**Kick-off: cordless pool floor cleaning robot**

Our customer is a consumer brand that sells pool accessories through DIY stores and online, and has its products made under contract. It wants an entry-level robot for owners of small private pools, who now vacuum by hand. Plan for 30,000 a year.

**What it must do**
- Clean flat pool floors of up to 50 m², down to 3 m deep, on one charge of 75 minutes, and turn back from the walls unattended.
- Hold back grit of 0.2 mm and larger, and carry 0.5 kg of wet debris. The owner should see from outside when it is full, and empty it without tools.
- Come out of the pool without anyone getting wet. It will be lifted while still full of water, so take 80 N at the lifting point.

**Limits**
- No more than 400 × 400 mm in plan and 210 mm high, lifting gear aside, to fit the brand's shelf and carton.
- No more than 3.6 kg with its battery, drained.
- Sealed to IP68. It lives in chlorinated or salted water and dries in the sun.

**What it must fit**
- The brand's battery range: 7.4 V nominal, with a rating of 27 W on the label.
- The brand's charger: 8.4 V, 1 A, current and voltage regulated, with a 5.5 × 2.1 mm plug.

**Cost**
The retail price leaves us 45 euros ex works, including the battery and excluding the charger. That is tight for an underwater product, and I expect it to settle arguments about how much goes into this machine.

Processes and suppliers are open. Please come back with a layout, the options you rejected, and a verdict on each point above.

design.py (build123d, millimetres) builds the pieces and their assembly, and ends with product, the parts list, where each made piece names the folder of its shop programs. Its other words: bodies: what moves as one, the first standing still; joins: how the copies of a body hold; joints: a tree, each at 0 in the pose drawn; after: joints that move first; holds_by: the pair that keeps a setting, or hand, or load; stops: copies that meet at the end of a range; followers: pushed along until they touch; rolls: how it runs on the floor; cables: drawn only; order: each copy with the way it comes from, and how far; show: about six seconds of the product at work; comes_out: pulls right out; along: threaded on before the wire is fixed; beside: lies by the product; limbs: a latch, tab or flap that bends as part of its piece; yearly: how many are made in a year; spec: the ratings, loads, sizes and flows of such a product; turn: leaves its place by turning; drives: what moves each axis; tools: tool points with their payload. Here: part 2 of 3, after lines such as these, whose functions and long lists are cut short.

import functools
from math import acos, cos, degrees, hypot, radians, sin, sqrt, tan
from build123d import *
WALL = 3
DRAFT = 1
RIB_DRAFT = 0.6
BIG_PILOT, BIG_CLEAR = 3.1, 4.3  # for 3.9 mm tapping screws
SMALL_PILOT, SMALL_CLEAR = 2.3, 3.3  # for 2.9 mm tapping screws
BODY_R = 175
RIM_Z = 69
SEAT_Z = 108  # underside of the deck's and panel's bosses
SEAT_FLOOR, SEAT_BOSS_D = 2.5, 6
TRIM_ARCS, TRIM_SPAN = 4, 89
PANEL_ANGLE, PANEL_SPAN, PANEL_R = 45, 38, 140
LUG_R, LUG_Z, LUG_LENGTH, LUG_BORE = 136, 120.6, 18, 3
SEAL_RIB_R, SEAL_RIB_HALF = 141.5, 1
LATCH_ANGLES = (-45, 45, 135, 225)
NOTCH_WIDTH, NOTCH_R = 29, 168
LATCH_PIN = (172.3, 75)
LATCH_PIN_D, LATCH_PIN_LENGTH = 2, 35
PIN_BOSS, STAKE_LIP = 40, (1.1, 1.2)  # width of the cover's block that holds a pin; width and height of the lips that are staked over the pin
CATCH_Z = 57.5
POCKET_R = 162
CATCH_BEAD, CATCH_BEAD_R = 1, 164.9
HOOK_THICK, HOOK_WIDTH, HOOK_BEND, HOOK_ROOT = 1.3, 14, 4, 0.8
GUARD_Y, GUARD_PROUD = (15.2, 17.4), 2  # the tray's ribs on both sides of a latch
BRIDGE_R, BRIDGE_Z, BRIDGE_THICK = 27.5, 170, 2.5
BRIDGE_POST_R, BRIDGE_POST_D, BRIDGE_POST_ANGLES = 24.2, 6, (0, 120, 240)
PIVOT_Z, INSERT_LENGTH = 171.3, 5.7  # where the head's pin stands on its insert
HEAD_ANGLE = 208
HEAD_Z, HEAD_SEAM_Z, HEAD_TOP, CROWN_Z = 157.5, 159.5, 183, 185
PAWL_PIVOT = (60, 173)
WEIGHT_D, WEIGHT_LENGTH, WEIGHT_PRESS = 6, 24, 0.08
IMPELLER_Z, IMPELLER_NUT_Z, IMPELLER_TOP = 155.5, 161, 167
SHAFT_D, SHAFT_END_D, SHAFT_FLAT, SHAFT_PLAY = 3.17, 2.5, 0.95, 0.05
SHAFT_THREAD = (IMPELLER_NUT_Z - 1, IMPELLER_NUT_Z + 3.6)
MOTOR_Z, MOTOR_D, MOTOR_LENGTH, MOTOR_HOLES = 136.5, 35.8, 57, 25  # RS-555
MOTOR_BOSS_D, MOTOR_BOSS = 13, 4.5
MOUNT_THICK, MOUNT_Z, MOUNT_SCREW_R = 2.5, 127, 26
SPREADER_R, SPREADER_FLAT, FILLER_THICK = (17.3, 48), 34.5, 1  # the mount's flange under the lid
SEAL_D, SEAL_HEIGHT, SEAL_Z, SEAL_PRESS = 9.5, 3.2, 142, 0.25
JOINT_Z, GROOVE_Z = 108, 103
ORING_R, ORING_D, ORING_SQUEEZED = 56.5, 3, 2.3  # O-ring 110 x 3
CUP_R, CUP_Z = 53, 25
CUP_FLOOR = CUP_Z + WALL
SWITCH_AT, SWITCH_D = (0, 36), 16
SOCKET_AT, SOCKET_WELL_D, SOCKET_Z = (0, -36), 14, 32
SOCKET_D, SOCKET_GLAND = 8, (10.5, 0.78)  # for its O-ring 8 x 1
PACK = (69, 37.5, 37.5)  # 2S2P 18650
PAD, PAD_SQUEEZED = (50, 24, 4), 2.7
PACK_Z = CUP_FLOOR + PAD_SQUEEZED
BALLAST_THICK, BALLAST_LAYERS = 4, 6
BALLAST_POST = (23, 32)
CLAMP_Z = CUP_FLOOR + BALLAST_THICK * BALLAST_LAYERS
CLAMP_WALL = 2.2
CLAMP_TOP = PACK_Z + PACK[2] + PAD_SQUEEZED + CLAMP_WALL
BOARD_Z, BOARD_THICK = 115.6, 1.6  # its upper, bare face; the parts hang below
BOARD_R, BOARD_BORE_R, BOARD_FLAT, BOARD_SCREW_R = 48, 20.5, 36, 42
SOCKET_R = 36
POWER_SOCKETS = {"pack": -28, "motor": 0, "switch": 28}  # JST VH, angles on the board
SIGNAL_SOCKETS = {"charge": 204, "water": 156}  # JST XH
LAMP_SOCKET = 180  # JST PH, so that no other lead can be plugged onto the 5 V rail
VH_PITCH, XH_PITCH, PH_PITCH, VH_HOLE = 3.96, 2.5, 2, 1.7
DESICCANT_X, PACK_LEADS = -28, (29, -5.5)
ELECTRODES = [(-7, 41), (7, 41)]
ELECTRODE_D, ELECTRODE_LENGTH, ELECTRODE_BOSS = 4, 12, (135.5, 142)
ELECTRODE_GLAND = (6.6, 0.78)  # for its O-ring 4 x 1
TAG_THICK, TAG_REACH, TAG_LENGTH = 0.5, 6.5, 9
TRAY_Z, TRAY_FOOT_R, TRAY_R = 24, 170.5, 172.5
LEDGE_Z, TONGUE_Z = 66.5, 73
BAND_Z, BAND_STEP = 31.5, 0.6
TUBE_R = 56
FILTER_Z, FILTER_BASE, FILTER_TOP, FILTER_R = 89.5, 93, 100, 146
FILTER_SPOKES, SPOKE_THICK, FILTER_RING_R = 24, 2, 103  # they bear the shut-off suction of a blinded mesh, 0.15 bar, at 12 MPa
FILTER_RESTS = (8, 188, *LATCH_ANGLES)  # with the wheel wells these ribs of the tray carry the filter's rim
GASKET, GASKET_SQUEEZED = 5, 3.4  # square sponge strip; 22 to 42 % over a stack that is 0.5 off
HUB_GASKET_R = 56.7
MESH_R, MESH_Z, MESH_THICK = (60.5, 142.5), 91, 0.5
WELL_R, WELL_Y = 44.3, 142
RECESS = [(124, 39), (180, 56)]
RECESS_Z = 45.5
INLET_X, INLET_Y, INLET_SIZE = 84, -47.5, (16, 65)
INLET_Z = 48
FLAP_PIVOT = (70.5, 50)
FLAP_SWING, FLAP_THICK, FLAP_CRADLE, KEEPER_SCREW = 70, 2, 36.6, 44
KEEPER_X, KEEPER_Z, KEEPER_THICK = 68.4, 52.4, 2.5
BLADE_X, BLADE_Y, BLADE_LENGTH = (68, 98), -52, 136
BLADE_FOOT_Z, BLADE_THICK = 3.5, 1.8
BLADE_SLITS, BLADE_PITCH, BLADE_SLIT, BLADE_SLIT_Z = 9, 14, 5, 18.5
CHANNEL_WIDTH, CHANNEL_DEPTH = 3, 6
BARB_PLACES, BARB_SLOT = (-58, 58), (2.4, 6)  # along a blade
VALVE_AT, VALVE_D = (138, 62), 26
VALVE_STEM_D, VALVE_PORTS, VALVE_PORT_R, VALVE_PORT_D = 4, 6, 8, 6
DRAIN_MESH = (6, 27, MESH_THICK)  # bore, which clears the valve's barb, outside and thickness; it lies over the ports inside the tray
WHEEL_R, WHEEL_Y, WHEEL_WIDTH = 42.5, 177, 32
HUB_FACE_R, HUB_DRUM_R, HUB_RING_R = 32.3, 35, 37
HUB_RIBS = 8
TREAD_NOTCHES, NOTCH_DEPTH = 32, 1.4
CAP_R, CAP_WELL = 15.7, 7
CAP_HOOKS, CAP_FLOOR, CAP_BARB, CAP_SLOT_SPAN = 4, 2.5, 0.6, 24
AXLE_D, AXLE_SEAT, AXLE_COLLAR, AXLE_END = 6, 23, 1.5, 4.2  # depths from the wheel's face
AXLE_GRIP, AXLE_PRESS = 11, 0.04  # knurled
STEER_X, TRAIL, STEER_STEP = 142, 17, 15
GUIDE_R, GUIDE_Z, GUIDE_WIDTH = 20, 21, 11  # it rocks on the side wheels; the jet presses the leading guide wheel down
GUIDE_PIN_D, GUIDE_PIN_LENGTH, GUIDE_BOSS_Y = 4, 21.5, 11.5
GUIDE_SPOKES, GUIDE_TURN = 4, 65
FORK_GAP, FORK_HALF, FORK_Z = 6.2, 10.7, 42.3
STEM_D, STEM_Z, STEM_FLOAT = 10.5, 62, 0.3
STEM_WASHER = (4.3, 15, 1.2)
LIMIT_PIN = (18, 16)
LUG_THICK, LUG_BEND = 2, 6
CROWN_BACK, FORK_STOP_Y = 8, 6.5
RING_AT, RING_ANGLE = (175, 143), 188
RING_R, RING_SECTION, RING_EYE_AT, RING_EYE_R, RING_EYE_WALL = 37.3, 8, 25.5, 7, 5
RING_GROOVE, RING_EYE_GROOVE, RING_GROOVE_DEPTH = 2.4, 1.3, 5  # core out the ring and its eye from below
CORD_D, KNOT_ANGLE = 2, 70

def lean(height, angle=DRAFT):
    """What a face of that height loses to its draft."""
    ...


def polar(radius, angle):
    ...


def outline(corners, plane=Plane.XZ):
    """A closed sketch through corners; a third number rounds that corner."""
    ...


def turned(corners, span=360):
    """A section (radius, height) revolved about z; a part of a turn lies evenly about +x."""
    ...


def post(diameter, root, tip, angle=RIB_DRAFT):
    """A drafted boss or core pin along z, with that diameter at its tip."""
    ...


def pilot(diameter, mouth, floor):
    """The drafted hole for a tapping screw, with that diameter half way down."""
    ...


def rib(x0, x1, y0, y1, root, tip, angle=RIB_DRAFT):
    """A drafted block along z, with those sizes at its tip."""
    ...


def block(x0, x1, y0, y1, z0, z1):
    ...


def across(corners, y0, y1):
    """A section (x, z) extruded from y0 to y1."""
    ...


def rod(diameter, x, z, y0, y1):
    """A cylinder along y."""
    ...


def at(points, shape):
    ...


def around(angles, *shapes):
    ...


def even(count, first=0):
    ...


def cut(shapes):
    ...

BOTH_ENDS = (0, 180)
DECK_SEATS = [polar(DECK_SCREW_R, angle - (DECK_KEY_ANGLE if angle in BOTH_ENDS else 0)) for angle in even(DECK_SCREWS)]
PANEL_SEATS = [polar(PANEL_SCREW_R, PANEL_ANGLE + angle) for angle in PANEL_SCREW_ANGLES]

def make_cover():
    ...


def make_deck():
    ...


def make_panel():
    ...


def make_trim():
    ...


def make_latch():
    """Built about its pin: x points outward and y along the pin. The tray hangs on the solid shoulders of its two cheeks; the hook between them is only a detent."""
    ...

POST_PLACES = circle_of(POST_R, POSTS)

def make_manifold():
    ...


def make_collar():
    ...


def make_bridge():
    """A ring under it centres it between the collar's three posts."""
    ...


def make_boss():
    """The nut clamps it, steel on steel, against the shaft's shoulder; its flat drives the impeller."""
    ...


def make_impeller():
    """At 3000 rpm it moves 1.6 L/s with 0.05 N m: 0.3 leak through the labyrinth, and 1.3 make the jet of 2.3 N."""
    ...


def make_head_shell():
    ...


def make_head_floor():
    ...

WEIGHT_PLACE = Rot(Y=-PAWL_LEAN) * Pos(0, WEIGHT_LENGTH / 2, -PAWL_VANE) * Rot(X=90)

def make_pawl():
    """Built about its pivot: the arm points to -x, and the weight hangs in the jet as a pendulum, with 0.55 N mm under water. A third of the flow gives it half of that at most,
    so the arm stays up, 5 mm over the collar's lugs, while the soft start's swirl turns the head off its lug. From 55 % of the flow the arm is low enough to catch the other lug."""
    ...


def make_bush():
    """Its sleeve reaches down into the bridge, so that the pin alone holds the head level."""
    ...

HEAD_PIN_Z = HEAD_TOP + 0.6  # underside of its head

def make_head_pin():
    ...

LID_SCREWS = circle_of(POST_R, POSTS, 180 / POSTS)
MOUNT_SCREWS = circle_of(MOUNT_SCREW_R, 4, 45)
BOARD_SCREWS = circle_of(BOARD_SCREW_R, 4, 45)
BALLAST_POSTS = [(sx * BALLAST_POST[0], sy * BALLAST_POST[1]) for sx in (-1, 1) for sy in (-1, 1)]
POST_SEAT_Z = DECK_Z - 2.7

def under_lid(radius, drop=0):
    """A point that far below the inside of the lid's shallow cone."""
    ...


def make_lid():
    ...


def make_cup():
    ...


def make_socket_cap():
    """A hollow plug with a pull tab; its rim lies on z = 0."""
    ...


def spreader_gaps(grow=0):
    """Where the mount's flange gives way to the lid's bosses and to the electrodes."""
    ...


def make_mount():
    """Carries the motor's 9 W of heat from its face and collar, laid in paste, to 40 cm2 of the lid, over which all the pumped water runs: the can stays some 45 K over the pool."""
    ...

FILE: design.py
def make_filler():
    """The gap filler as it lies, pressed out between the mount and the lid."""
    inner, outer = SPREADER_R[0] + 0.3, SPREADER_R[1] - 0.5
    with BuildPart() as filler:
        add(turned([under_lid(inner), under_lid(outer), under_lid(outer, FILLER_THICK), under_lid(inner, FILLER_THICK)]))
        cut(spreader_gaps(0.3))
    return filler.part


def ballast_outline():
    """Corners and their radii."""
    x, y = PACK[0] / 2 + 3.5, PACK[1] / 2 + 3.5
    half = [(x, y, 2), (13.5, y, 2), (13.5, 47.5, 2), (34.5, 35, 20), (49, 11.5, 20)]
    return half + [(a, -b, r) for a, b, r in reversed(half)]


BALLAST_HOLE_D = 7.8


def make_ballast():
    with BuildPart() as plate:
        extrude(outline(ballast_outline(), Plane.XY), BALLAST_THICK)
        with Locations([(BALLAST_POST[0], side * BALLAST_POST[1]) for side in (-1, 1)]):
            Hole(BALLAST_HOLE_D / 2)
    return plate.part


def clamp_box(inset, foot):
    with BuildPart() as solid:
        with BuildSketch(Plane.XY.offset(foot)):
            more = lean(CLAMP_TOP - foot) + CLAMP_WALL - inset
            RectangleRounded(PACK[0] + 0.4 + 2 * more, PACK[1] + 0.4 + 2 * more, 0.6 + more)
        extrude(amount=CLAMP_TOP - inset - foot, taper=DRAFT)
    return solid.part


def make_clamp():
    with BuildPart() as clamp:
        add(clamp_box(0, CLAMP_Z))
        with BuildSketch(Plane.XY.offset(CLAMP_Z)):
            with GridLocations(2 * BALLAST_POST[0], 0, 2, 1):
                SlotOverall(2 * BALLAST_POST[1] + 13, 13, rotation=90)
            with Locations(BALLAST_POSTS):
                Circle(BIG_CLEAR / 2, mode=Mode.SUBTRACT)
        extrude(amount=CLAMP_WALL)
        cut(clamp_box(CLAMP_WALL, CLAMP_Z - 1))
        cut(Pos(*PACK_LEADS) * rib(-4, 4, -5.5, 5.5, CLAMP_TOP + 1, CLAMP_TOP - 4))
    return clamp.part


def make_pad():
    with BuildPart() as pad:
        with BuildSketch():
            RectangleRounded(PAD[0], PAD[1], 3)
        extrude(amount=PAD[2])
    return pad.part


def make_board():
    with BuildPart() as board:
        with BuildSketch():
            Circle(BOARD_R)
            Circle(BOARD_BORE_R, mode=Mode.SUBTRACT)
            with Locations((0, -BOARD_FLAT - 10)):
                Rectangle(2 * BOARD_R, 20, mode=Mode.SUBTRACT)
            with Locations(BOARD_SCREWS):
                Circle(1.6, mode=Mode.SUBTRACT)
            with Locations([Rot(Z=-angle) * Pos(SOCKET_R, 0) for angle in POWER_SOCKETS.values()]):
                with GridLocations(0, VH_PITCH, 1, 2):
                    Circle(VH_HOLE / 2, mode=Mode.SUBTRACT)
        extrude(amount=BOARD_THICK)
    return board.part


# ---------------------------------------------------------------- tray
def well(grow):
    """The wheel well on the -y side; it widens outward for its slide."""
    with BuildPart() as solid:
        for y in (WELL_Y - grow, 200):
            radius = WELL_R + 0.9 * grow + lean(y - WELL_Y, 0.8 * (1 - grow / WALL))
            with BuildSketch(Plane.XZ.offset(y)):
                with BuildLine():
                    left, right = polar(radius, 179), polar(radius, 1)
                    spread = lean(WHEEL_R - 20 + right[1])
                    ThreePointArc((left[0], WHEEL_R + left[1]), (0, WHEEL_R + radius), (right[0], WHEEL_R + right[1]))
                    Polyline((right[0], WHEEL_R + right[1]), (right[0] + spread, 20), (left[0] - spread, 20), (left[0], WHEEL_R + left[1]))
                make_face()
        loft(ruled=True)
        add(rib(-60, 60, -205, -WELL_Y + grow - lean(72, RIB_DRAFT), 20, 92), mode=Mode.INTERSECT)
    return solid.part


def recess(grow):
    """The guide wheel's recess at the +x end."""
    (x0, y0), (x1, y1) = RECESS
    with BuildPart() as solid:
        extrude(outline([(x0 - grow, -y0 - 0.75 * grow, 6 + grow), (x1, -y1 - 1.04 * grow), (x1, y1 + 1.04 * grow), (x0 - grow, y0 + 0.75 * grow, 6 + grow)], Plane.XY.offset(20)), RECESS_Z + grow - 20, taper=1.5)
    return solid.part


def latch_pocket(grow):
    """The pocket behind a latch on +x; the step over it is the catch."""
    return rib(POCKET_R - grow, 180, -NOTCH_WIDTH / 2 - grow, NOTCH_WIDTH / 2 + grow, 20, CATCH_Z + grow)


@functools.cache
def tray_pockets(grow):
    """All that is hollowed from below, grown by a wall or a part of one. The tube and the inlets stay open at the top."""
    past = 0 if grow else WALL
    length, width = INLET_SIZE[0] / 2 + grow, INLET_SIZE[1] / 2 + grow
    channel, reach = CHANNEL_WIDTH / 2 + 0.75 * grow, BLADE_LENGTH / 2 - 0.2 + 0.75 * grow
    one_end = [well(grow), recess(grow), rib(INLET_X - length, INLET_X + length, INLET_Y - width, INLET_Y + width, 20, INLET_Z + past)]
    one_end += [rib(x - channel, x + channel, BLADE_Y - reach, BLADE_Y + reach, 20, TRAY_Z + CHANNEL_DEPTH + 0.75 * grow) for x in BLADE_X]
    return [post(2 * (TUBE_R - 0.9 + grow), 20, FILTER_Z + past, 0.8)] + around(BOTH_ENDS, *one_end) + around(LATCH_ANGLES, latch_pocket(grow))


VALVES = [(sx * VALVE_AT[0], sy * VALVE_AT[1]) for sx in (-1, 1) for sy in (-1, 1)]
KEEPER_SCREWS = [(KEEPER_X, INLET_Y + side * KEEPER_SCREW) for side in (-1, 1)]
LIMIT_HOLES = [Vector(STEER_X, 0) + Vector(*LIMIT_PIN).rotate(Axis.Z, step * STEER_STEP) for step in (-1, 0, 1)]
AXLE_PLACE = Pos(0, -WHEEL_Y, WHEEL_R) * Rot(X=90)


def tray_wall(height):
    return TRAY_FOOT_R + (TRAY_R - TRAY_FOOT_R) * (height - TRAY_Z) / (LEDGE_Z - TRAY_Z)


def make_tray():
    floor = TRAY_Z + WALL
    flap_x, flap_z = FLAP_PIVOT
    with BuildPart() as tray:
        add(turned([(0, TRAY_Z), (TRAY_FOOT_R - BAND_STEP, TRAY_Z, 3.5), (tray_wall(BAND_Z) - BAND_STEP, BAND_Z - 0.3), (tray_wall(BAND_Z), BAND_Z), (TRAY_R, LEDGE_Z), (BODY_R, LEDGE_Z), (BODY_R - 0.35, 95), (0, 95)]))
        guard = turned([(TRAY_FOOT_R - 2, TRAY_Z + 2), (TRAY_FOOT_R + GUARD_PROUD, TRAY_Z + 2, 1), (TRAY_R + GUARD_PROUD, LEDGE_Z + 0.5), (TRAY_R - 2, LEDGE_Z + 0.5)], 20)
        add(around(LATCH_ANGLES, *[guard & rib(160, 180, side * GUARD_Y[0], side * GUARD_Y[1], LEDGE_Z + 1, TRAY_Z) for side in (-1, 1)]))
        room = turned([(0, floor), (TRAY_FOOT_R - 2.9, floor, 1.5), (TRAY_R - 2.7, TONGUE_Z), (BODY_R - 3.5, TONGUE_Z), (BODY_R - 3.3, RIM_Z), (180, RIM_Z), (180, 100), (0, 100)])
        room += around(LATCH_ANGLES, rib(160, 180, -PIN_BOSS / 2 - 0.6, PIN_BOSS / 2 + 0.6, 80, RIM_Z))
        cut(room - tray_pockets(WALL))
        add(around(FILTER_RESTS, rib(SEAL_RIB_R - 3.5, SEAL_RIB_R + 3.5, -0.8, 0.8, floor - 1, FILTER_Z)))
        cut(tray_pockets(0))
        # the ledge gives way to each latch, and a bead hangs from each catch
        cut(around(LATCH_ANGLES, rib(TRAY_R, 180, -NOTCH_WIDTH / 2, NOTCH_WIDTH / 2, LEDGE_Z - 2, RIM_Z + 1)))
        bead = [(CATCH_BEAD_R - 1.2, CATCH_Z + 0.2), (CATCH_BEAD_R - 0.2, CATCH_Z - CATCH_BEAD), (CATCH_BEAD_R + 0.2, CATCH_Z - CATCH_BEAD), (CATCH_BEAD_R + 2.4, CATCH_Z + 0.2)]
        add(around(LATCH_ANGLES, across(bead, -HOOK_WIDTH / 2, HOOK_WIDTH / 2)))
        # each end: axle boss, the fork's socket, the limit holes' pad, the flap's cradles, the fork's stops and the filter's key
        boss = AXLE_PLACE * post(12, -(WHEEL_Y - WELL_Y) - 1.5, -AXLE_SEAT, DRAFT)
        cradles = [rib(flap_x - 5, flap_x + 5, INLET_Y + side * (FLAP_CRADLE - 1.2), INLET_Y + side * (FLAP_CRADLE + 1.2), floor - 1, KEEPER_Z) for side in (-1, 1)]
        cradles = [c - block(BLADE_X[0] - 2, BLADE_X[0] + 2, -130, 30, 0, TRAY_Z + CHANNEL_DEPTH + 1) for c in cradles]
        notch = across([(flap_x - 2.25, flap_z - 2.2, 2.2), (flap_x + 2.25, flap_z - 2.2, 2.2), (flap_x + 2.35, KEEPER_Z + 1), (flap_x - 2.35, KEEPER_Z + 1)], INLET_Y - FLAP_CRADLE - 2, INLET_Y + FLAP_CRADLE + 2)
        add(around(BOTH_ENDS, boss, Pos(STEER_X, 0) * post(STEM_D + 5.5, RECESS_Z + 1, STEM_Z), *[c - notch for c in cradles],
                   *at(KEEPER_SCREWS, post(6.6, TRAY_Z + CHANNEL_DEPTH + 1, KEEPER_Z)), *at(LIMIT_HOLES, post(7, RECESS_Z + 1, RECESS_Z + 4)),
                   *[Pos(STEER_X, 0) * Rot(Z=side * STEER_STEP) * Pos(-CROWN_BACK - 0.05, side * FORK_STOP_Y) * rib(-6, 0, -1.1, 1.1, RECESS_Z + 1, FORK_Z) for side in (-1, 1)],
                   rib(-1, 1, TUBE_R + 1, TUBE_R + 6, floor - 1, FILTER_Z - 0.5)))
        cut(around(BOTH_ENDS, AXLE_PLACE * post(AXLE_D - AXLE_PRESS, -AXLE_SEAT + 1, -AXLE_SEAT - AXLE_GRIP - 1, 0), Pos(STEER_X, 0) * post(STEM_D + 0.25, RECESS_Z - 1, STEM_Z + 1, 0.5),
                   *at(KEEPER_SCREWS, pilot(SMALL_PILOT, KEEPER_Z + 1, KEEPER_Z - 18)), *at(LIMIT_HOLES, post(3.5, RECESS_Z - 1, RECESS_Z + 2))))
        with Locations([Rot(Z=end) * Pos(x, BLADE_Y + y, TRAY_Z + CHANNEL_DEPTH + 1) for end in BOTH_ENDS for x in BLADE_X for y in BARB_PLACES]):
            Box(*BARB_SLOT, 2 * WALL, mode=Mode.SUBTRACT)
        with Locations([(x, y, floor - 1) for x, y in VALVES]):
            Cylinder(VALVE_STEM_D / 2, 3 * WALL, mode=Mode.SUBTRACT)
            with PolarLocations(VALVE_PORT_R, VALVE_PORTS, 180 / VALVE_PORTS):
                Cylinder(VALVE_PORT_D / 2, 3 * WALL, mode=Mode.SUBTRACT)
    return tray.part


def make_mesh():
    with BuildPart() as mesh:
        with BuildSketch():
            Circle(MESH_R[1])
            Circle(MESH_R[0], mode=Mode.SUBTRACT)
        extrude(amount=MESH_THICK)
    return mesh.part


def make_filter_frame():
    """A channel in its rim holds one gasket; the tongue of its hub presses into the other."""
    hub, tongue, spigot = TUBE_R - 0.8, GROOVE_Z - WALL - GASKET_SQUEEZED, TUBE_R + WALL - 0.6
    inner, outer, root = SEAL_RIB_R - GASKET / 2 - 0.1, SEAL_RIB_R + GASKET / 2 + 0.1, MESH_R[0] + 3.5
    lip, under = FILTER_BASE + GASKET, MESH_Z + MESH_THICK
    with BuildPart() as frame:
        add(turned([(inner - 2.1, FILTER_Z), (FILTER_R, FILTER_Z), (FILTER_R - 0.15, lip), (outer + 0.4, lip), (outer + 0.08, lip - 0.5), (outer, FILTER_BASE), (inner, FILTER_BASE),
                    (inner - 0.1, FILTER_TOP - 1), (inner - 0.7, FILTER_TOP), (inner - 1.95, FILTER_TOP), (inner - 2.12, under)]))
        add(turned([(hub, FILTER_Z), (spigot, FILTER_Z), (spigot + 0.1, FILTER_Z - 4), (spigot + 0.6, FILTER_Z - 5), (spigot + 2, FILTER_Z - 5), (spigot + 2.2, FILTER_Z), (root, FILTER_Z), (root + 0.02, under), (root - 0.15, FILTER_TOP),
                    (root - 1.9, FILTER_TOP), (root - 2, FILTER_BASE), (hub + 2.9, FILTER_BASE), (hub + 2.8, tongue), (hub + 0.15, tongue)]))
        add(turned([(FILTER_RING_R - 1.1, under), (FILTER_RING_R + 1.1, under), (FILTER_RING_R + 1, FILTER_BASE + 3), (FILTER_RING_R - 1, FILTER_BASE + 3)]))
        add(around(even(FILTER_SPOKES, 180 / FILTER_SPOKES), rib(root - 1, inner - 1.2, -SPOKE_THICK / 2, SPOKE_THICK / 2, under, FILTER_TOP)))
        cut(around(BOTH_ENDS, rib(-1.25, 1.25, TUBE_R, TUBE_R + 8, FILTER_Z - 6, FILTER_Z)))
        cut(Pos(0, 0, MESH_Z) * make_mesh())
    return frame.part


def make_flap():
    """Built about its hinge, which runs along y."""
    half = FLAP_CRADLE - 1.6
    with BuildPart() as flap:
        add(block(0, INLET_X + INLET_SIZE[0] / 2 + WALL + 0.5 - FLAP_PIVOT[0], -half, half, -FLAP_THICK, 0))
        fillet(flap.edges().filter_by(Axis.Z).group_by(Axis.X)[-1], 3)
        add(rod(2 * FLAP_THICK, 0, 0, -FLAP_CRADLE - 3.5, FLAP_CRADLE + 3.5))
    return flap.part


def make_keeper():
    """Holds the flap's pins down; its edge is the open flap's stop."""
    edge = FLAP_PIVOT[0] + (KEEPER_Z + KEEPER_THICK - FLAP_PIVOT[1]) / tan(radians(FLAP_SWING)) - KEEPER_X
    with BuildPart() as keeper:
        extrude(outline([(-4.5, -KEEPER_SCREW - 4.5, 2), (edge, -KEEPER_SCREW - 4.5, 2), (edge, KEEPER_SCREW + 4.5, 2), (-4.5, KEEPER_SCREW + 4.5, 2)], Plane.XY), KEEPER_THICK)
        cut(across([(edge, KEEPER_THICK), (edge + 1, KEEPER_THICK), (edge + 1, 0), (edge - KEEPER_THICK / tan(radians(FLAP_SWING)), 0)], -FLAP_CRADLE, FLAP_CRADLE))
        with GridLocations(0, 2 * KEEPER_SCREW, 1, 2):
            Hole(SMALL_CLEAR / 2)
    return keeper.part


def make_blade():
    """Lies flat: x along it, y its height over the pool's floor, z its thickness."""
    half, spine = BLADE_LENGTH / 2, CHANNEL_WIDTH + 0.3
    with BuildPart() as blade:
        extrude(outline([(-half, TRAY_Z), (-half, BLADE_FOOT_Z, 1), (half, BLADE_FOOT_Z, 1), (half, TRAY_Z)], Plane.XY), BLADE_THICK / 2, both=True)
        with GridLocations(BLADE_PITCH, 0, BLADE_SLITS, 1):
            Box(BLADE_SLIT, 2 * BLADE_SLIT_Z, 2 * BLADE_THICK, mode=Mode.SUBTRACT)
        add(block(-half, half, TRAY_Z - 2, TRAY_Z + CHANNEL_DEPTH, -spine / 2, spine / 2))
        # barbs that pass the channel's roof and plug their slots
        neck, roof = BARB_SLOT[1] / 2, TRAY_Z + CHANNEL_DEPTH + 0.75 * WALL
        side = [(neck, TRAY_Z + 2), (neck, roof), (neck + 0.7, roof), (neck + 0.7, roof + 0.8), (neck - 1, roof + 4)]
        for place in BARB_PLACES:
            extrude(outline([(place + x, y) for x, y in side] + [(place - x, y) for x, y in reversed(side)], Plane.XY), BARB_SLOT[0] / 2, both=True)
    return blade.part


def make_valve():
    """An umbrella valve; its disc lies under z = 0."""
    stem = VALVE_STEM_D / 2
    with BuildPart() as valve:
        add(turned([(0, -2), (3, -2), (4.5, -1.2), (VALVE_D / 2, -0.7), (VALVE_D / 2, 0), (stem, 0), (stem, WALL), (stem + 0.6, WALL), (stem + 0.6, WALL + 0.6), (1.2, WALL + 3.5), (0, WALL + 3.5)]))
    return valve.part

# ---------------------------------------------------------------- wheels, with their faces on z = 0
HUB_PARTING = -1.6
HUB_BACK = -WHEEL_WIDTH + 1
TYRE_BACK_R = HUB_DRUM_R - 1.2


def make_hub():
    bore = AXLE_D / 2 + 0.15
    back = -AXLE_SEAT + AXLE_COLLAR + 0.3
    with BuildPart() as hub:
        add(turned([(bore, -CAP_WELL), (CAP_R, -CAP_WELL), (CAP_R + 0.09, 0, 0.3), (HUB_FACE_R, 0), (HUB_FACE_R + 0.1, -3), (HUB_DRUM_R, -3), (HUB_DRUM_R - 0.45, HUB_BACK), (HUB_DRUM_R - 2.4, HUB_BACK),
                    (HUB_DRUM_R - 2.75, -5.5), (HUB_FACE_R - 2.3, -5.4), (HUB_FACE_R - 2.4, -2.5), (CAP_R + 2.5, -2.5), (CAP_R + 2.35, -CAP_WELL - CAP_FLOOR), (bore + 2.7, -CAP_WELL - CAP_FLOOR), (bore + 2.5, back), (bore + 0.55, back), (bore + 0.15, back + 0.4)]))
        ribs = around(even(HUB_RIBS, 180 / HUB_RIBS), rib(bore + 1.5, HUB_DRUM_R - 1.5, -0.7, 0.7, -1.5, back + 2))
        add([r - post(2 * CAP_R + 2, 1, -CAP_WELL - 1) - turned([(HUB_FACE_R - 1, 1), (40, 1), (40, -4), (HUB_FACE_R - 1, -4)]) for r in ribs])
        cut(around(even(CAP_HOOKS), turned([(CAP_R - 2.5, -CAP_WELL + 1), (CAP_R, -CAP_WELL + 1), (CAP_R, -CAP_WELL - CAP_FLOOR - 1), (CAP_R - 2.5, -CAP_WELL - CAP_FLOOR - 1)], CAP_SLOT_SPAN)))
        # the ring that locks the tyre on, and its webs
        add(turned([(HUB_DRUM_R + 0.3, HUB_PARTING), (HUB_RING_R, HUB_PARTING), (HUB_RING_R - 0.03, 0), (HUB_DRUM_R + 0.33, 0)]))
        add(around(even(HUB_RIBS), block(HUB_DRUM_R - 1.2, HUB_RING_R - 0.3, -1.2, 1.2, -4.2, HUB_PARTING + 0.6)))
    return hub.part


def tread():
    """The tyre's outside."""
    middle = -WHEEL_WIDTH / 2
    with BuildPart() as solid:
        add(turned([(0, 0), (WHEEL_R - 2.2, 0, 1.2), (WHEEL_R - 0.3, -4.5, 10), (WHEEL_R, middle), (WHEEL_R - 0.3, -WHEEL_WIDTH + 4.5, 10), (WHEEL_R - 2.2, -WHEEL_WIDTH, 1.2), (0, -WHEEL_WIDTH)]))
        floor = WHEEL_R - NOTCH_DEPTH
        cut(around(even(TREAD_NOTCHES), rib(floor, 50, -1.3, 1.3, 1, middle + 1.2)))
        cut(around(even(TREAD_NOTCHES, 180 / TREAD_NOTCHES), rib(floor, 50, -1.3, 1.3, -WHEEL_WIDTH - 1, middle - 1.2)))
    return solid.part


def make_tyre():
    with BuildPart() as tyre:
        add(tread())
        cut(turned([(0, 1), (HUB_FACE_R - 0.5, 1), (HUB_FACE_R - 0.5, -4), (TYRE_BACK_R, -4), (TYRE_BACK_R, -WHEEL_WIDTH - 1), (0, -WHEEL_WIDTH - 1)]))
        cut(make_hub())
    return tyre.part


CAP_EDGE, CAP_THICK, CAP_CREST_Z = CAP_R - 0.25, 2.2, -CAP_WELL - CAP_FLOOR - 0.8


def make_wheel_cap():
    """It stands on four feet; its hooks have a sloping back, so that a blade prises it off."""
    edge, under = CAP_EDGE, -CAP_WELL - CAP_FLOOR
    hook = [(edge - 1.35, -1), (edge + 0.05, -1), (edge + 0.2, under), (CAP_R + CAP_BARB, under - 0.55), (CAP_R + CAP_BARB, under - 1), (edge - 0.3, under - 2.8), (edge - 1.2, under - 2.8)]
    foot = [(edge - 1.7, -1), (edge - 0.15, -1), (edge - 0.25, -CAP_WELL), (edge - 1.6, -CAP_WELL)]
    with BuildPart() as cap:
        add(turned([(0, 0), (10, 0), (10.1, -0.4), (10.9, -0.4), (11, 0), (edge - 0.03, 0, 0.5), (edge, -CAP_THICK), (0, -CAP_THICK)]))
        add(around(even(CAP_HOOKS), turned(hook, 2 * CAP_SLOT_SPAN) & rib(10, 20, -2.4, 2.4, 0, under - 3)))
        add(around(even(CAP_HOOKS, 180 / CAP_HOOKS), turned(foot, 2 * CAP_SLOT_SPAN) & rib(10, 20, -4, 4, 0, under)))
    return cap.part


CLIP_Z, CLIP_GROOVE = -CAP_WELL + 0.3, (5, 0.75)  # DIN 6799 size 5
AXLE_PROFILE = [(0, -AXLE_SEAT - AXLE_GRIP), (AXLE_D / 2 - 0.5, -AXLE_SEAT - AXLE_GRIP), (AXLE_D / 2, -AXLE_SEAT - AXLE_GRIP + 0.8), (AXLE_D / 2, -AXLE_SEAT), (4.75, -AXLE_SEAT), (4.75, -AXLE_SEAT + AXLE_COLLAR),
                (AXLE_D / 2, -AXLE_SEAT + AXLE_COLLAR), (AXLE_D / 2, -AXLE_END - 0.4), (AXLE_D / 2 - 0.4, -AXLE_END), (0, -AXLE_END)]


def make_axle():
    with BuildPart() as axle:
        add(turned(AXLE_PROFILE))
        cut(turned([(CLIP_GROOVE[0] / 2, CLIP_Z), (AXLE_D, CLIP_Z), (AXLE_D, CLIP_Z + CLIP_GROOVE[1]), (CLIP_GROOVE[0] / 2, CLIP_Z + CLIP_GROOVE[1])]))
    return axle.part


def make_guide_wheel():
    half, rim, bore = GUIDE_WIDTH / 2, GUIDE_R - 4.3, GUIDE_PIN_D / 2 + 0.12
    side = [(bore + 0.06, half + 0.4), (4.2, half + 0.4), (4.3, 1), (rim - 0.1, 1), (rim, half, 0.8), (GUIDE_R - 0.1, half, 3.2)]
    with BuildPart() as wheel:
        add(turned(side + [(GUIDE_R, 0)] + [(c[0], -c[1], *c[2:]) for c in reversed(side)] + [(bore, 0)]))
        add(around(even(GUIDE_SPOKES, GUIDE_TURN), *[rib(3.5, rim + 1, -0.65, 0.65, 0, way * (half - 1)) for way in (-1, 1)]))
    return wheel.part


GUIDE_PIN_PROFILE = [(0, -GUIDE_PIN_LENGTH), (GUIDE_PIN_D / 2 - 0.4, -GUIDE_PIN_LENGTH), (GUIDE_PIN_D / 2, 0.5 - GUIDE_PIN_LENGTH), (GUIDE_PIN_D / 2, 0), (3, 0), (3, 0.7), (2.7, 1), (0, 1)]


def make_guide_pin():
    """Knurled under its head, where it sits in the fork."""
    with BuildPart() as pin:
        add(turned(GUIDE_PIN_PROFILE))
    return pin.part


LUG_ROOT_X, LUG_Y, LUG_WIDTH = -2, FORK_HALF + 1.3, 8
LUG_UNDERSIDE = [(24, FORK_Z), (28, FORK_Z - 2.2)]  # where its end drops to meet the finger
LUG_STOP_X, LUG_STOP_Z = 22.5, FORK_Z - 2.8


def fork_arm(inset, y):
    """An arm's outline at y, slanting from the crown down to the axle."""
    with BuildSketch(Plane.XZ.offset(-y)) as arm:
        SlotCenterPoint((0, GUIDE_Z + 25), (TRAIL, GUIDE_Z), 11 - 2 * inset)
    return arm.sketch


def fork_gap():
    """The wheel's room between the arms."""
    return rib(-60, 90, -FORK_GAP, FORK_GAP, -30, FORK_Z)


def make_fork():
    """Built on its steering axis, with +x outward."""
    crown, outer = RECESS_Z - 0.05, LUG_Y + LUG_WIDTH
    with BuildPart() as fork:
        for side in (-1, 1):
            loft([fork_arm(0, side * (FORK_GAP - 1)), fork_arm(0.1, side * FORK_HALF)], ruled=True)
            cut(Solid.extrude(fork_arm(1.4, side * FORK_HALF).face(), (0, -2 * side, 0)))
            add(rod(8.5, TRAIL, GUIDE_Z, side * (FORK_GAP + 1), side * GUIDE_BOSS_Y))
        # the shelf that stops the pressed lug
        add(Rot(X=-90) * rib(4, LUG_STOP_X, -LUG_STOP_Z + 3, -LUG_STOP_Z, FORK_GAP - 1, LUG_Y + 3.5))
        cut([fork_gap(), block(-40, 40, -20, 20, FORK_Z, 90)])
        extrude(outline([(-CROWN_BACK, -FORK_HALF, 3), (11, -FORK_HALF, 1), (11, FORK_HALF, 1), (LUG_ROOT_X, FORK_HALF), (LUG_ROOT_X, outer), (-CROWN_BACK, outer, 3)], Plane.XY.offset(FORK_Z)), crown - FORK_Z)
        # the springy lug with the limit pin
        plan = extrude(outline([(LUG_ROOT_X - 1, LUG_Y), (33, LUG_Y, 2), (32, outer + 3, 3), (23, outer + 3, 4), (19, outer, 4), (LUG_ROOT_X - 1, outer)], Plane.XY.offset(FORK_Z - 5)), 10, mode=Mode.PRIVATE)
        (knee, _), (toe, low) = LUG_UNDERSIDE
        top = [(35, low + 3), (toe, low + 3), (knee, FORK_Z + 2.6), (15, FORK_Z + 2.6), (12, FORK_Z + LUG_THICK), (LUG_ROOT_X - 2, FORK_Z + LUG_THICK)]
        add(plan & across([(LUG_ROOT_X - 2, FORK_Z), *LUG_UNDERSIDE, (35, low), *top], 0, 30))
        add(Pos(*LIMIT_PIN) * turned([(0, FORK_Z + 1), (1.65, FORK_Z + 1), (1.6, RECESS_Z + 1), (1.2, RECESS_Z + 1.4), (0, RECESS_Z + 1.4)]))
        add(turned([(0, crown - 1), (STEM_D / 2 + 0.1, crown - 1), (STEM_D / 2 - 0.07, STEM_Z - 0.1), (STEM_D / 2 - 0.4, STEM_Z + STEM_FLOAT), (0, STEM_Z + STEM_FLOAT)]))
        cut(pilot(BIG_PILOT, STEM_Z + 1, FORK_Z + 2))
        cut(rod(GUIDE_PIN_D - AXLE_PRESS, TRAIL, GUIDE_Z, -15, 15))
    return fork.part


def make_ring():
    """Lies on z = 0, with its eye on +x. It floats on its cord, and is the handle by which the robot is hooked and lifted out."""
    def loop(radius, width, height):
        half, rounding = width / 2, min(width, height) / 2 - 0.5
        return turned([(radius - half + 0.1, 0, rounding), (radius + half - 0.1, 0, rounding), (radius + half, RING_SECTION / 2), (radius + half - 0.1, height, rounding), (radius - half + 0.1, height, rounding), (radius - half, RING_SECTION / 2)])

    def groove(radius, width):
        roof, rounding = width / 2, 0.4 * width
        mouth = roof + lean(RING_GROOVE_DEPTH)
        return turned([(radius - mouth, 0), (radius + mouth, 0), (radius + roof, RING_GROOVE_DEPTH, rounding), (radius - roof, RING_GROOVE_DEPTH, rounding)])

    with BuildPart() as ring:
        add(loop(RING_R, RING_SECTION, RING_SECTION))
        add(Pos(RING_EYE_AT, 0) * loop(RING_EYE_R, RING_EYE_WALL, RING_SECTION - 0.5))
        cut([groove(RING_R, RING_GROOVE), Pos(RING_EYE_AT, 0) * groove(RING_EYE_R, RING_EYE_GROOVE)])
    return ring.part


# ---------------------------------------------------------------- bought parts
def make_screw(d, length, head_d, head_h, point):
    with BuildPart() as screw:
        tip = (0.1 * d, -length) if point else (0.38 * d, -length)
        add(turned([(0, -length), tip, (d / 2, -length + (0.8 if point else 0.12) * d), (d / 2, 0), (head_d / 2, 0), (head_d / 2, 0.55 * head_h), (0.32 * head_d, head_h), (0, head_h)]))
        cut(around((0, 90), block(-0.27 * head_d, 0.27 * head_d, -0.06 * head_d, 0.06 * head_d, 0.4 * head_h, head_h + 1)))
    return screw.part


def make_washer(bore, outside, thick):
    with BuildPart() as washer:
        Cylinder(outside / 2, thick, align=(Align.CENTER, Align.CENTER, Align.MIN))
        Hole(bore / 2)
    return washer.part


def make_nut(d, flats, thick):
    with BuildPart() as nut:
        with BuildSketch():
            RegularPolygon(flats / 2, 6, major_radius=False)
            Circle(d / 2, mode=Mode.SUBTRACT)
        extrude(amount=thick)
    return nut.part


def make_dowel(d, length):
    with BuildPart() as dowel:
        Cylinder(d / 2, length, align=(Align.CENTER, Align.CENTER, Align.MIN))
        chamfer(dowel.edges().filter_by(GeomType.CIRCLE), d / 10)
    return dowel.part


def make_oring(bore, cord):
    with BuildPart() as ring:
        Torus((bore + cord) / 2, cord / 2)
    return ring.part


def make_clip():
    with BuildPart() as clip:
        add(make_washer(5, 11, 0.7))
        cut(block(0, 6, -2.05, 2.05, -1, 2))
    return clip.part


def make_insert():
    with BuildPart() as insert:
        add(turned([(1.5, -INSERT_LENGTH), (2, -INSERT_LENGTH), (2, 0), (1.5, 0)]))
    return insert.part


def make_motor():
    """555 can motor, face on z = 0."""
    r, boss = MOTOR_D / 2, MOTOR_BOSS_D / 2
    with BuildPart() as motor:
        add(turned([(0, -MOTOR_LENGTH - 4), (boss, -MOTOR_LENGTH - 4), (boss, -MOTOR_LENGTH), (r, -MOTOR_LENGTH, 1), (r, 0, 1.5), (boss, 0), (boss, MOTOR_BOSS), (SHAFT_D / 2 + 0.03, MOTOR_BOSS),
                    (SHAFT_D / 2 + 0.03, -8), (12.2, -8), (12.2, -42), (SHAFT_D / 2 + 0.03, -42), (SHAFT_D / 2 + 0.03, -MOTOR_LENGTH - 2), (0, -MOTOR_LENGTH - 2)]))
        cut([Pos(side * MOTOR_HOLES / 2, 0) * post(3, 1, -5, 0) for side in (-1, 1)])
        add([block(13.5, 14, side * 4, side * 7, -MOTOR_LENGTH - 5, -MOTOR_LENGTH + 1) for side in (-1, 1)])
    return motor.part


def make_rotor():
    """The motor's armature and its long shaft, stepped down to a full shoulder; the flat runs on through the M2.5 end."""
    r, end, shoulder, tip = SHAFT_D / 2, SHAFT_END_D / 2, IMPELLER_Z - MOTOR_Z, SHAFT_THREAD[1] - MOTOR_Z
    with BuildPart() as rotor:
        add(turned([(0, -MOTOR_LENGTH - 1.9), (r, -MOTOR_LENGTH - 1.9), (r, -41.9), (11.8, -41.9), (11.8, -8.1), (r, -8.1), (r, shoulder), (end, shoulder), (end, tip), (0, tip)]))
        cut(block(SHAFT_FLAT, 3, -3, 3, shoulder, tip + 1))
    return rotor.part


def make_gasket(radius):
    with BuildPart() as gasket:
        add(make_washer(2 * radius - GASKET, 2 * radius + GASKET, GASKET))
    return gasket.part


def make_tag():
    """A ring terminal on z = 0, whose barrel is bent down on +y."""
    with BuildPart() as tag:
        add(make_washer(ELECTRODE_D + 0.3, 8, TAG_THICK))
        add(block(-1.5, 1.5, 3, TAG_REACH, 0, TAG_THICK))
        add(block(-1.5, 1.5, TAG_REACH - 0.5, TAG_REACH + 1.5, -TAG_LENGTH, TAG_THICK))
    return tag.part


def make_seal():
    with BuildPart() as seal:
        lip = SHAFT_D / 2 - 0.1
        add(turned([(SEAL_D / 2, 0), (SEAL_D / 2, SEAL_HEIGHT), (SEAL_D / 2 - 1, SEAL_HEIGHT), (SEAL_D / 2 - 1, 1), (lip + 1.1, 1), (lip + 0.9, SEAL_HEIGHT - 0.4), (lip, SEAL_HEIGHT - 0.4), (lip, SEAL_HEIGHT - 1.2), (lip + 0.4, 0)]))
    return seal.part


def make_pack():
    with BuildPart() as pack:
        with BuildSketch(Plane.YZ):
            with Locations((0, PACK[2] / 2)):
                RectangleRounded(PACK[1], PACK[2], 9.3)
        extrude(amount=PACK[0] / 2, both=True)
    return pack.part


def make_switch():
    """16 mm panel switch; the panel's face is z = 0 and the body lies below."""
    r = SWITCH_D / 2
    with BuildPart() as switch:
        add(turned([(0, -28), (r - 1, -28), (r - 1, -14), (r, -14), (r, 0), (r + 3, 0), (r + 3, 1), (r + 1.5, 2.2), (6.6, 2.2), (6.6, -5), (0, -5)]))
        add([block(x - 1.4, x + 1.4, y - 0.25, y + 0.25, -34, -27) for x in (-2.5, 2.5) for y in (-3.5, 3.5)])
    return switch.part


def make_button():
    with BuildPart() as button:
        add(turned([(0, -3), (6.5, -3), (6.5, 3, 1), (0, 3)]))
    return button.part


def make_jack():
    with BuildPart() as jack:
        add(turned([(0, -13), (3.25, -13), (3.25, -8), (SOCKET_D / 2, -8), (SOCKET_D / 2, 0), (6, 0), (6, 2), (2.85, 2), (2.85, -7), (1, -7), (1, 1), (0, 1)]))
    return jack.part


def make_socket(width, depth, height):
    """A board header; its slot keys the plug."""
    with BuildPart() as socket:
        add(block(-width / 2, width / 2, -depth / 2, depth / 2, 0, height))
        cut(block(-width / 2 + 0.8, width / 2 - 0.8, -depth / 2 + 0.8, depth / 2 - 0.8, 2, height + 1))
        cut(block(-0.7, 0.7, 0, depth, 3, height + 1))
    return socket.part


def make_plug(width, depth, height):
    with BuildPart() as plug:
        add(block(-width / 2 + 0.78, width / 2 - 0.78, -depth / 2 + 0.8, depth / 2 - 0.8, 2, height + 3))
        add(block(-0.6, 0.6, 0, depth / 2, 3.1, height + 3))
    return plug.part


def make_desiccant():
    with BuildPart() as bag:
        add(block(-7, 7, -15, 15, 0, 4))
        fillet(bag.faces().sort_by(Axis.Z)[-1].edges(), 2.5)
    return bag.part


VH, XH, PH = (8.6, 8.5, 10.9), (7.4, 5.75, 7), (5.9, 4.5, 6)  # JST headers, two poles


# ---------------------------------------------------------------- places
FLIP = Rot(X=180)
HEAD_PLACE = Rot(Z=HEAD_ANGLE)
PAWL_PLACE = HEAD_PLACE * Pos(PAWL_PIVOT[0], 0, PAWL_PIVOT[1])
ENDS = [Rot(Z=angle) for angle in BOTH_ENDS]
LATCH_PLACES = [Rot(Z=angle) * Pos(LATCH_PIN[0], 0, LATCH_PIN[1]) for angle in LATCH_ANGLES]
FORK_PLACES = [end * Pos(STEER_X, 0) for end in ENDS]
GUIDE_PLACES = [place * Pos(TRAIL, 0, GUIDE_Z) * Rot(X=90) for place in FORK_PLACES]
WHEEL_PLACES = [end * AXLE_PLACE for end in ENDS]
FLAP_PLACES = [end * Pos(FLAP_PIVOT[0], INLET_Y, FLAP_PIVOT[1]) for end in ENDS]
PARTS_Z = BOARD_Z - BOARD_THICK
TAG_PLACES = [Pos(x, y, ELECTRODE_BOSS[0] - TAG_THICK) * Rot(Z=-90 if x > 0 else 90) for x, y in ELECTRODES]


def socket_place(angle):
    return Rot(Z=angle) * Pos(SOCKET_R, 0, PARTS_Z) * Rot(Z=90) * FLIP


if __name__ == "__main__":
    trim, latch, flap, keeper, blade, valve = make_trim(), make_latch(), make_flap(), make_keeper(), make_blade(), make_valve()
    hub, tyre, wheel_cap, axle, fork, guide_wheel = make_hub(), make_tyre(), make_wheel_cap(), make_axle(), make_fork(), make_guide_wheel()
    ballast, pad, seal, clip = make_ballast(), make_pad(), make_seal(), make_clip()
    electrode, electrode_ring, tag, electrode_nut = make_screw(ELECTRODE_D, ELECTRODE_LENGTH, 8, 3.1, False), make_oring(ELECTRODE_D, 1), make_tag(), make_nut(ELECTRODE_D, 7, 3.2)
    big, small, motor_screw = make_screw(3.9, 16, 7.4, 3.2, True), make_screw(2.9, 9.5, 5.5, 2.4, True), make_screw(3, 6, 5.6, 2.4, False)
    latch_pin, guide_pin, stem_washer, drain_mesh = make_dowel(LATCH_PIN_D, LATCH_PIN_LENGTH), make_guide_pin(), make_washer(*STEM_WASHER), make_washer(*DRAIN_MESH)
    power_socket, power_plug, signal_socket, signal_plug = make_socket(*VH), make_plug(*VH), make_socket(*XH), make_plug(*XH)
    assembly = Compound(children=[
        Location() * make_tray(),  # Tray-1
        *[place * axle for place in WHEEL_PLACES],  # Stub axle
        *[place * hub for place in WHEEL_PLACES],  # Wheel hub
        *[place * tyre for place in WHEEL_PLACES],  # Tyre
        *[place * Pos(0, 0, CLIP_Z + 0.02) * clip for place in WHEEL_PLACES],  # Wheel clip
        *[place * wheel_cap for place in WHEEL_PLACES],  # Wheel cap
        *[place * fork for place in FORK_PLACES],  # Fork
        *[place * guide_wheel for place in GUIDE_PLACES],  # Guide wheel
        *[place * FLIP * Pos(0, 0, GUIDE_BOSS_Y) * guide_pin for place in GUIDE_PLACES],  # Guide pin
        *[place * Pos(0, 0, STEM_Z + STEM_FLOAT) * stem_washer for place in FORK_PLACES],  # Stem washer
        *[place * Pos(0, 0, STEM_Z + STEM_FLOAT + STEM_WASHER[2]) * big for place in FORK_PLACES],  # Stem screw
        *[place * flap for place in FLAP_PLACES],  # Inlet flap
        *[end * Pos(KEEPER_X, INLET_Y, KEEPER_Z) * keeper for end in ENDS],  # Flap keeper
        *[end * Pos(x, y, KEEPER_Z + KEEPER_THICK) * small for end in ENDS for x, y in KEEPER_SCREWS],  # Keeper screw
        *[end * Pos(x, BLADE_Y) * Rot(Z=90) * Rot(X=90) * blade for end in ENDS for x in BLADE_X],  # Floor blade
        *[Pos(x, y, TRAY_Z) * valve for x, y in VALVES],  # Drain valve
        *[Pos(x, y, TRAY_Z + WALL) * drain_mesh for x, y in VALVES],  # Drain mesh
        Location() * make_filter_frame(),  # Filter frame-1
        Pos(0, 0, MESH_Z) * make_mesh(),  # Filter mesh-1
        Pos(0, 0, FILTER_BASE) * make_gasket(SEAL_RIB_R),  # Rim gasket-1
        Pos(0, 0, GROOVE_Z - WALL - GASKET) * make_gasket(HUB_GASKET_R),  # Hub gasket-1
        Location() * make_cover(),  # Cover-1
        *[Rot(Z=angle) * trim for angle in even(TRIM_ARCS)],  # Trim arc
        Rot(Z=PANEL_ANGLE) * make_panel(),  # Cord panel-1
        *[Pos(x, y, SEAT_Z - SEAT_FLOOR) * FLIP * small for x, y in PANEL_SEATS],  # Panel screw
        Location() * make_deck(),  # Deck-1
        *[Pos(x, y, SEAT_Z - SEAT_FLOOR) * FLIP * small for x, y in DECK_SEATS],  # Deck screw
        *[place * latch for place in LATCH_PLACES],  # Latch
        *[place * Rot(X=90) * Pos(0, 0, -LATCH_PIN_LENGTH / 2) * latch_pin for place in LATCH_PLACES],  # Latch pin
        Location() * make_manifold(),  # Manifold-1
        Location() * make_collar(),  # Collar-1
        Location() * make_impeller(),  # Impeller-1
        Location() * make_boss(),  # Impeller boss-1
        Pos(0, 0, IMPELLER_NUT_Z) * make_nut(SHAFT_END_D, 5, 2.75),  # Impeller nut-1
        Location() * make_bridge(),  # Pivot bridge-1
        Pos(0, 0, PIVOT_Z) * make_insert(),  # Bridge insert-1
        *[Pos(*polar(BRIDGE_POST_R, angle), BRIDGE_Z + BRIDGE_THICK) * small for angle in BRIDGE_POST_ANGLES],  # Bridge screw
        HEAD_PLACE * make_head_shell(),  # Head shell-1
        HEAD_PLACE * make_head_floor(),  # Head floor-1
        PAWL_PLACE * make_pawl(),  # Pawl-1
        PAWL_PLACE * WEIGHT_PLACE * make_dowel(WEIGHT_D, WEIGHT_LENGTH),  # Pawl weight-1
        Location() * make_bush(),  # Head bush-1
        Pos(0, 0, HEAD_TOP - 0.4) * make_washer(4.3, 9, 0.8),  # Thrust washer-1
        Pos(0, 0, HEAD_PIN_Z) * make_head_pin(),  # Head pin-1
        Location() * make_lid(),  # Drive lid-1
        *[Pos(x, y, ELECTRODE_BOSS[1]) * electrode for x, y in ELECTRODES],  # Water electrode
        *[Pos(x, y, ELECTRODE_BOSS[1] - ELECTRODE_GLAND[1] / 2) * electrode_ring for x, y in ELECTRODES],  # Electrode O-ring
        *[place * tag for place in TAG_PLACES],  # Electrode tag
        *[place * FLIP * electrode_nut for place in TAG_PLACES],  # Electrode nut
        *[Pos(0, 0, SEAL_Z + k * SEAL_HEIGHT) * seal for k in range(2)],  # Shaft seal
        Pos(0, 0, MOTOR_Z) * make_motor(),  # Pump motor-1
        Pos(0, 0, MOTOR_Z) * make_rotor(),  # Motor rotor-1
        Location() * make_mount(),  # Motor mount-1
        Location() * make_filler(),  # Gap filler-1
        *[Pos(side * MOTOR_HOLES / 2, 0, MOTOR_Z + MOUNT_THICK) * motor_screw for side in (-1, 1)],  # Motor screw
        *[Pos(x, y, MOUNT_Z - MOUNT_THICK) * FLIP * small for x, y in MOUNT_SCREWS],  # Mount screw
        Pos(0, 0, BOARD_Z) * FLIP * make_board(),  # Control board-1
        *[Pos(x, y, PARTS_Z) * FLIP * small for x, y in BOARD_SCREWS],  # Board screw
        *[socket_place(angle) * power_socket for angle in POWER_SOCKETS.values()],  # Power header
        *[socket_place(angle) * power_plug for angle in POWER_SOCKETS.values()],  # Power plug
        *[socket_place(angle) * signal_socket for angle in SIGNAL_SOCKETS.values()],  # Signal header
        *[socket_place(angle) * signal_plug for angle in SIGNAL_SOCKETS.values()],  # Signal plug
        socket_place(LAMP_SOCKET) * make_socket(*PH),  # Lamp header-1
        socket_place(LAMP_SOCKET) * make_plug(*PH),  # Lamp plug-1
        Location() * make_cup(),  # Drive cup-1
        Pos(0, 0, GROOVE_Z + ORING_SQUEEZED / 2) * make_oring(2 * ORING_R - ORING_D, ORING_D),  # Housing O-ring-1
        *[Pos(x, y, JOINT_Z - WALL) * FLIP * big for x, y in LID_SCREWS],  # Housing screw
        *[Pos(x, y, POST_SEAT_Z) * FLIP * big for x, y in POST_PLACES],  # Unit screw
        *[end * Pos(0, 0, CUP_FLOOR + k * BALLAST_THICK) * ballast for k in range(BALLAST_LAYERS) for end in ENDS],  # Ballast plate
        *[Pos(0, 0, z) * pad for z in (CUP_FLOOR, CLAMP_TOP - CLAMP_WALL - PAD[2])],  # Foam pad
        Pos(0, 0, PACK_Z) * make_pack(),  # Battery pack-1
        Location() * make_clamp(),  # Pack clamp-1
        *[Pos(x, y, CLAMP_Z + CLAMP_WALL) * big for x, y in BALLAST_POSTS],  # Clamp screw
        Pos(DESICCANT_X, 0, CLAMP_TOP) * make_desiccant(),  # Desiccant bag-1
        Pos(*SWITCH_AT, CUP_Z) * FLIP * make_switch(),  # Switch-1
        Pos(*SWITCH_AT, CUP_Z) * FLIP * make_button(),  # Switch button-1
        Pos(*SWITCH_AT, CUP_Z + 0.575) * make_oring(SWITCH_D, 1.5),  # Switch O-ring-1
        Pos(*SWITCH_AT, CUP_FLOOR) * make_nut(SWITCH_D, 19, 3),  # Switch nut-1
        Pos(*SOCKET_AT, SOCKET_Z) * FLIP * make_jack(),  # Charging socket-1
        Pos(*SOCKET_AT, SOCKET_Z + SOCKET_GLAND[1] / 2) * make_oring(SOCKET_D, 1),  # Socket O-ring-1
        Pos(*SOCKET_AT, SOCKET_Z + 2.5) * make_nut(SOCKET_D, 13, 4),  # Socket nut-1
        Pos(*SOCKET_AT, CUP_Z) * make_socket_cap(),  # Socket cap-1
        Pos(*RING_AT) * Rot(Z=RING_ANGLE) * make_ring(),  # Retrieval ring-1
    ])


# ---------------------------------------------------------------- product
GREY, BLUE, DEEP_BLUE, DARK = "#63666b plastic", "#0a6fd6 plastic", "#1247a8 plastic", "#3c3e42 plastic"
STAINLESS = "stainless steel 316"


def made(name, material, finish, **more):
    return {name: {"folder": name.lower().replace(" ", "_"), "material": material, "finish": finish, **more}}


def bought(name, what, **more):
    return {name: {"bought": what, **more}}


def copies(name, count):
    return [f"{name}-{k + 1}" for k in range(count)]


def thread(male, d, pitch, start, end):
    return {"male": male, "d": d, "pitch": pitch, "from": list(start), "to": list(end)}


def point(place, x=0, y=0, z=0):
    return [round(v, 3) for v in (place * Pos(x, y, z)).position]


def way(place, x, y, z):
    return [round(b - a, 4) for a, b in zip(place.position, (place * Pos(x, y, z)).position)]


def put(names, direction=None, travel=30):
    names = [names] if isinstance(names, str) else names
    return {"put": names, "from": list(direction), "travel": travel} if direction else {"put": names}


UP, DOWN = (0, 0, 1), (0, 0, -1)
MOTOR = "brushed DC motor 555, 7.4 V 27 W, 3000 rpm"
SWITCH = "latching push switch 16 mm IP68, 12 V 10 A, with ring lamp"
SIDES, LATCHES = ("right", "left"), range(len(LATCH_ANGLES))
NOSES = ("front", "rear")


def pole(angle, side, header):
    """Where a lead leaves its plug."""
    pitch = {VH: VH_PITCH, XH: XH_PITCH, PH: PH_PITCH}[header]
    return ["cover", point(socket_place(angle), side * pitch / 2, 0, header[2] + 3), list(DOWN)]


def lead(d, colour, start, *rest):
    return {"d": d, "finish": f"{colour} plastic", "through": [start, *(["cover", list(p), list(direction)] for p, direction in rest)]}


def looped(d, colour, start, side, loop, end):
    """A lead from the lid down to the cup, through a loop (radius, angle, height) that lets the lid be lifted and unplugged."""
    places = [Vector(start[1]), *(Vector(*polar(radius + side * (d / 2 + 0.1), angle), z) for radius, angle, z in loop), Vector(end)]
    bends = [([round(v, 2) for v in place], [round(v, 3) for v in (after - before).normalized()]) for before, place, after in zip(places, places[1:], places[2:])]
    return lead(d, colour, start, *bends, (end, DOWN))


LOOPS = {
    "pack": [(41, -42, 92), (45, -75, 90), (45, -105, 88), (45, -118, 80), (45, -105, 72), (44, -70, 73), (38, -40, 80), (31, -20, 79)],
    "switch": [(41, 42, 92), (45, 75, 90), (45, 115, 88), (45, 128, 80), (44, 115, 72), (39, 95, 69)],
    "charge": [(35, -148, 91), (33, -115, 83), (33, -80, 82), (33, -62, 75), (34, -72, 66), (36, -86, 56)],
    "lamp": [(35, 170, 91), (32, 130, 83), (31, 85, 83), (31, 62, 78), (32, 70, 71), (35, 89, 67)],
}
PACK_TOP, SWITCH_TOP, JACK_TOP = PACK_Z + PACK[2], CUP_Z + 34, SOCKET_Z + 13
PAIR = ((1, "red"), (-1, "black"))
LUG_PLACE = Rot(Z=PANEL_ANGLE) * Pos(LUG_R, 0, LUG_Z)
KNOT_PLACE = Pos(*RING_AT) * Rot(Z=RING_ANGLE) * Pos(RING_EYE_AT, 0) * Rot(Z=KNOT_ANGLE) * Pos(RING_EYE_R, 0)

KNOT_HALF, KNOT_Z = (RING_EYE_WALL + CORD_D) / 2, RING_SECTION + CORD_D / 2

# Rails:  7.4 V, 3.6 A (15 A stalled) from the pack, through its own protection, the fuse F1 and the switch, which cuts the motor outright.
#         5 V, 20 mA from the low-dropout regulator U1, down to an empty pack, for the controller, the lamp and the buzzer.
#         8.4 V, 1 A from the constant-current, constant-voltage charger, through the socket, the 2 A fuse F2, Q3 and the ideal diode Q5, to the pack. Q3 stays off above 9 V, so a 12 or 19 V adapter
#         gives no current; the pack's own board watches each cell's voltage and, by its thermistor, their heat.
# Motor:  Q1 with D1 and the shunt R1, header J2, 0.75 mm2 pair.   Pack: J1, 0.75 mm2 pair.   Switch: J3, 0.75 mm2 pair.
# Charging socket: J4, 0.35 mm2 pair.   Battery lamp in the switch: Q2 and J5.   Water electrodes: J6, to an input of the controller.
# Heat: the thermistor R14, on the board beside the motor's can, to an input of the controller, which stops the pump at 60 C.
# The controller pauses the pump by the clock, and restarts it for 2 s at a third of its speed, which it holds by the pack's voltage and the shunt's current. The swirl then gives
# the head 3.5 N mm against 1.5 of friction and turns it some 60 degrees with the pawl up: 12 clear the lug that it leaves, and 168 reach the next. It also limits the current.
# There is no brake, encoder or fan. The sleeves and crimped sockets at the leads' ends are not drawn
cables = [
    *[looped(1.8, colour, pole(POWER_SOCKETS["pack"], side, VH), side, LOOPS["pack"], (PACK_LEADS[0] + 1.5 * side, PACK_LEADS[1], PACK_TOP)) for side, colour in PAIR],
    *[lead(1.8, colour, pole(POWER_SOCKETS["motor"], side, VH), ((33, 2.5 * side, 84), (-0.5, 0, -0.85)), ((14, 5.5 * side, MOTOR_Z - MOTOR_LENGTH - 3), (-1, 0, 0))) for side, colour in PAIR],
    *[looped(1.8, "red", pole(POWER_SOCKETS["switch"], side, VH), side, LOOPS["switch"], (2.5, SWITCH_AT[1] + 3.5 * side, SWITCH_TOP)) for side, _ in PAIR],
    *[looped(1.3, colour, pole(SIGNAL_SOCKETS["charge"], side, XH), side, LOOPS["charge"], (0, SOCKET_AT[1] - 2 * side, JACK_TOP)) for side, colour in PAIR],
    *[looped(1.1, colour, pole(LAMP_SOCKET, side, PH), side, LOOPS["lamp"], (-2.5, SWITCH_AT[1] + 3.5 * side, SWITCH_TOP)) for side, colour in ((1, "green"), (-1, "black"))],
    *[lead(1.1, "white", pole(SIGNAL_SOCKETS["water"], side, XH), ((-20, 30 - 2 * side, 90 - side), (0.75, 0.65, 0)), ((x, y, 110), UP), ((x, y, z), UP))
      for side, (x, y, z) in zip((-1, 1), (point(place, 0, TAG_REACH + 0.5, -TAG_LENGTH) for place in TAG_PLACES))],
    # the cord is braided polypropylene, which floats; it is knotted behind the lug and round the ring's eye; in use it is as long as the pool is deep
    {"d": CORD_D, "finish": "white polypropylene", "through": [
        ["cover", point(LUG_PLACE, y=LUG_LENGTH / 2 + 2), way(LUG_PLACE, 0, -1, 0)], ["cover", point(LUG_PLACE, y=-LUG_LENGTH / 2), way(LUG_PLACE, 0, -1, 0)],
        ["cover", [113, 90, 122], [0.92, 0.3, 0.22]], ["cover", [124, 96, 124], [0.84, 0.52, -0.1]], ["tray", [147, 116, 100], [0.35, 0.42, -0.84]], ["tray", [153, 132, 47], [-0.15, 0.15, -1]],
        ["tray", [148, 133, 22], [-0.1, 0, -1]], ["tray", point(KNOT_PLACE, z=KNOT_Z), list(DOWN)]]},
    {"d": CORD_D, "finish": "white polypropylene", "through": [
        ["tray", point(KNOT_PLACE, -KNOT_HALF, 0, CORD_D / 2), list(UP)], ["tray", point(KNOT_PLACE, -KNOT_HALF, 0, KNOT_Z - KNOT_HALF), list(UP)], ["tray", point(KNOT_PLACE, z=KNOT_Z), way(KNOT_PLACE, 1, 0, 0)],
        ["tray", point(KNOT_PLACE, KNOT_HALF, 0, KNOT_Z - KNOT_HALF), list(DOWN)], ["tray", point(KNOT_PLACE, KNOT_HALF, 0, CORD_D / 2), list(DOWN)]]},
]

HEADERS, PLUGS = ([*copies(f"Power {part}", 3), *copies(f"Signal {part}", 2), f"Lamp {part}-1"] for part in ("header", "plug"))
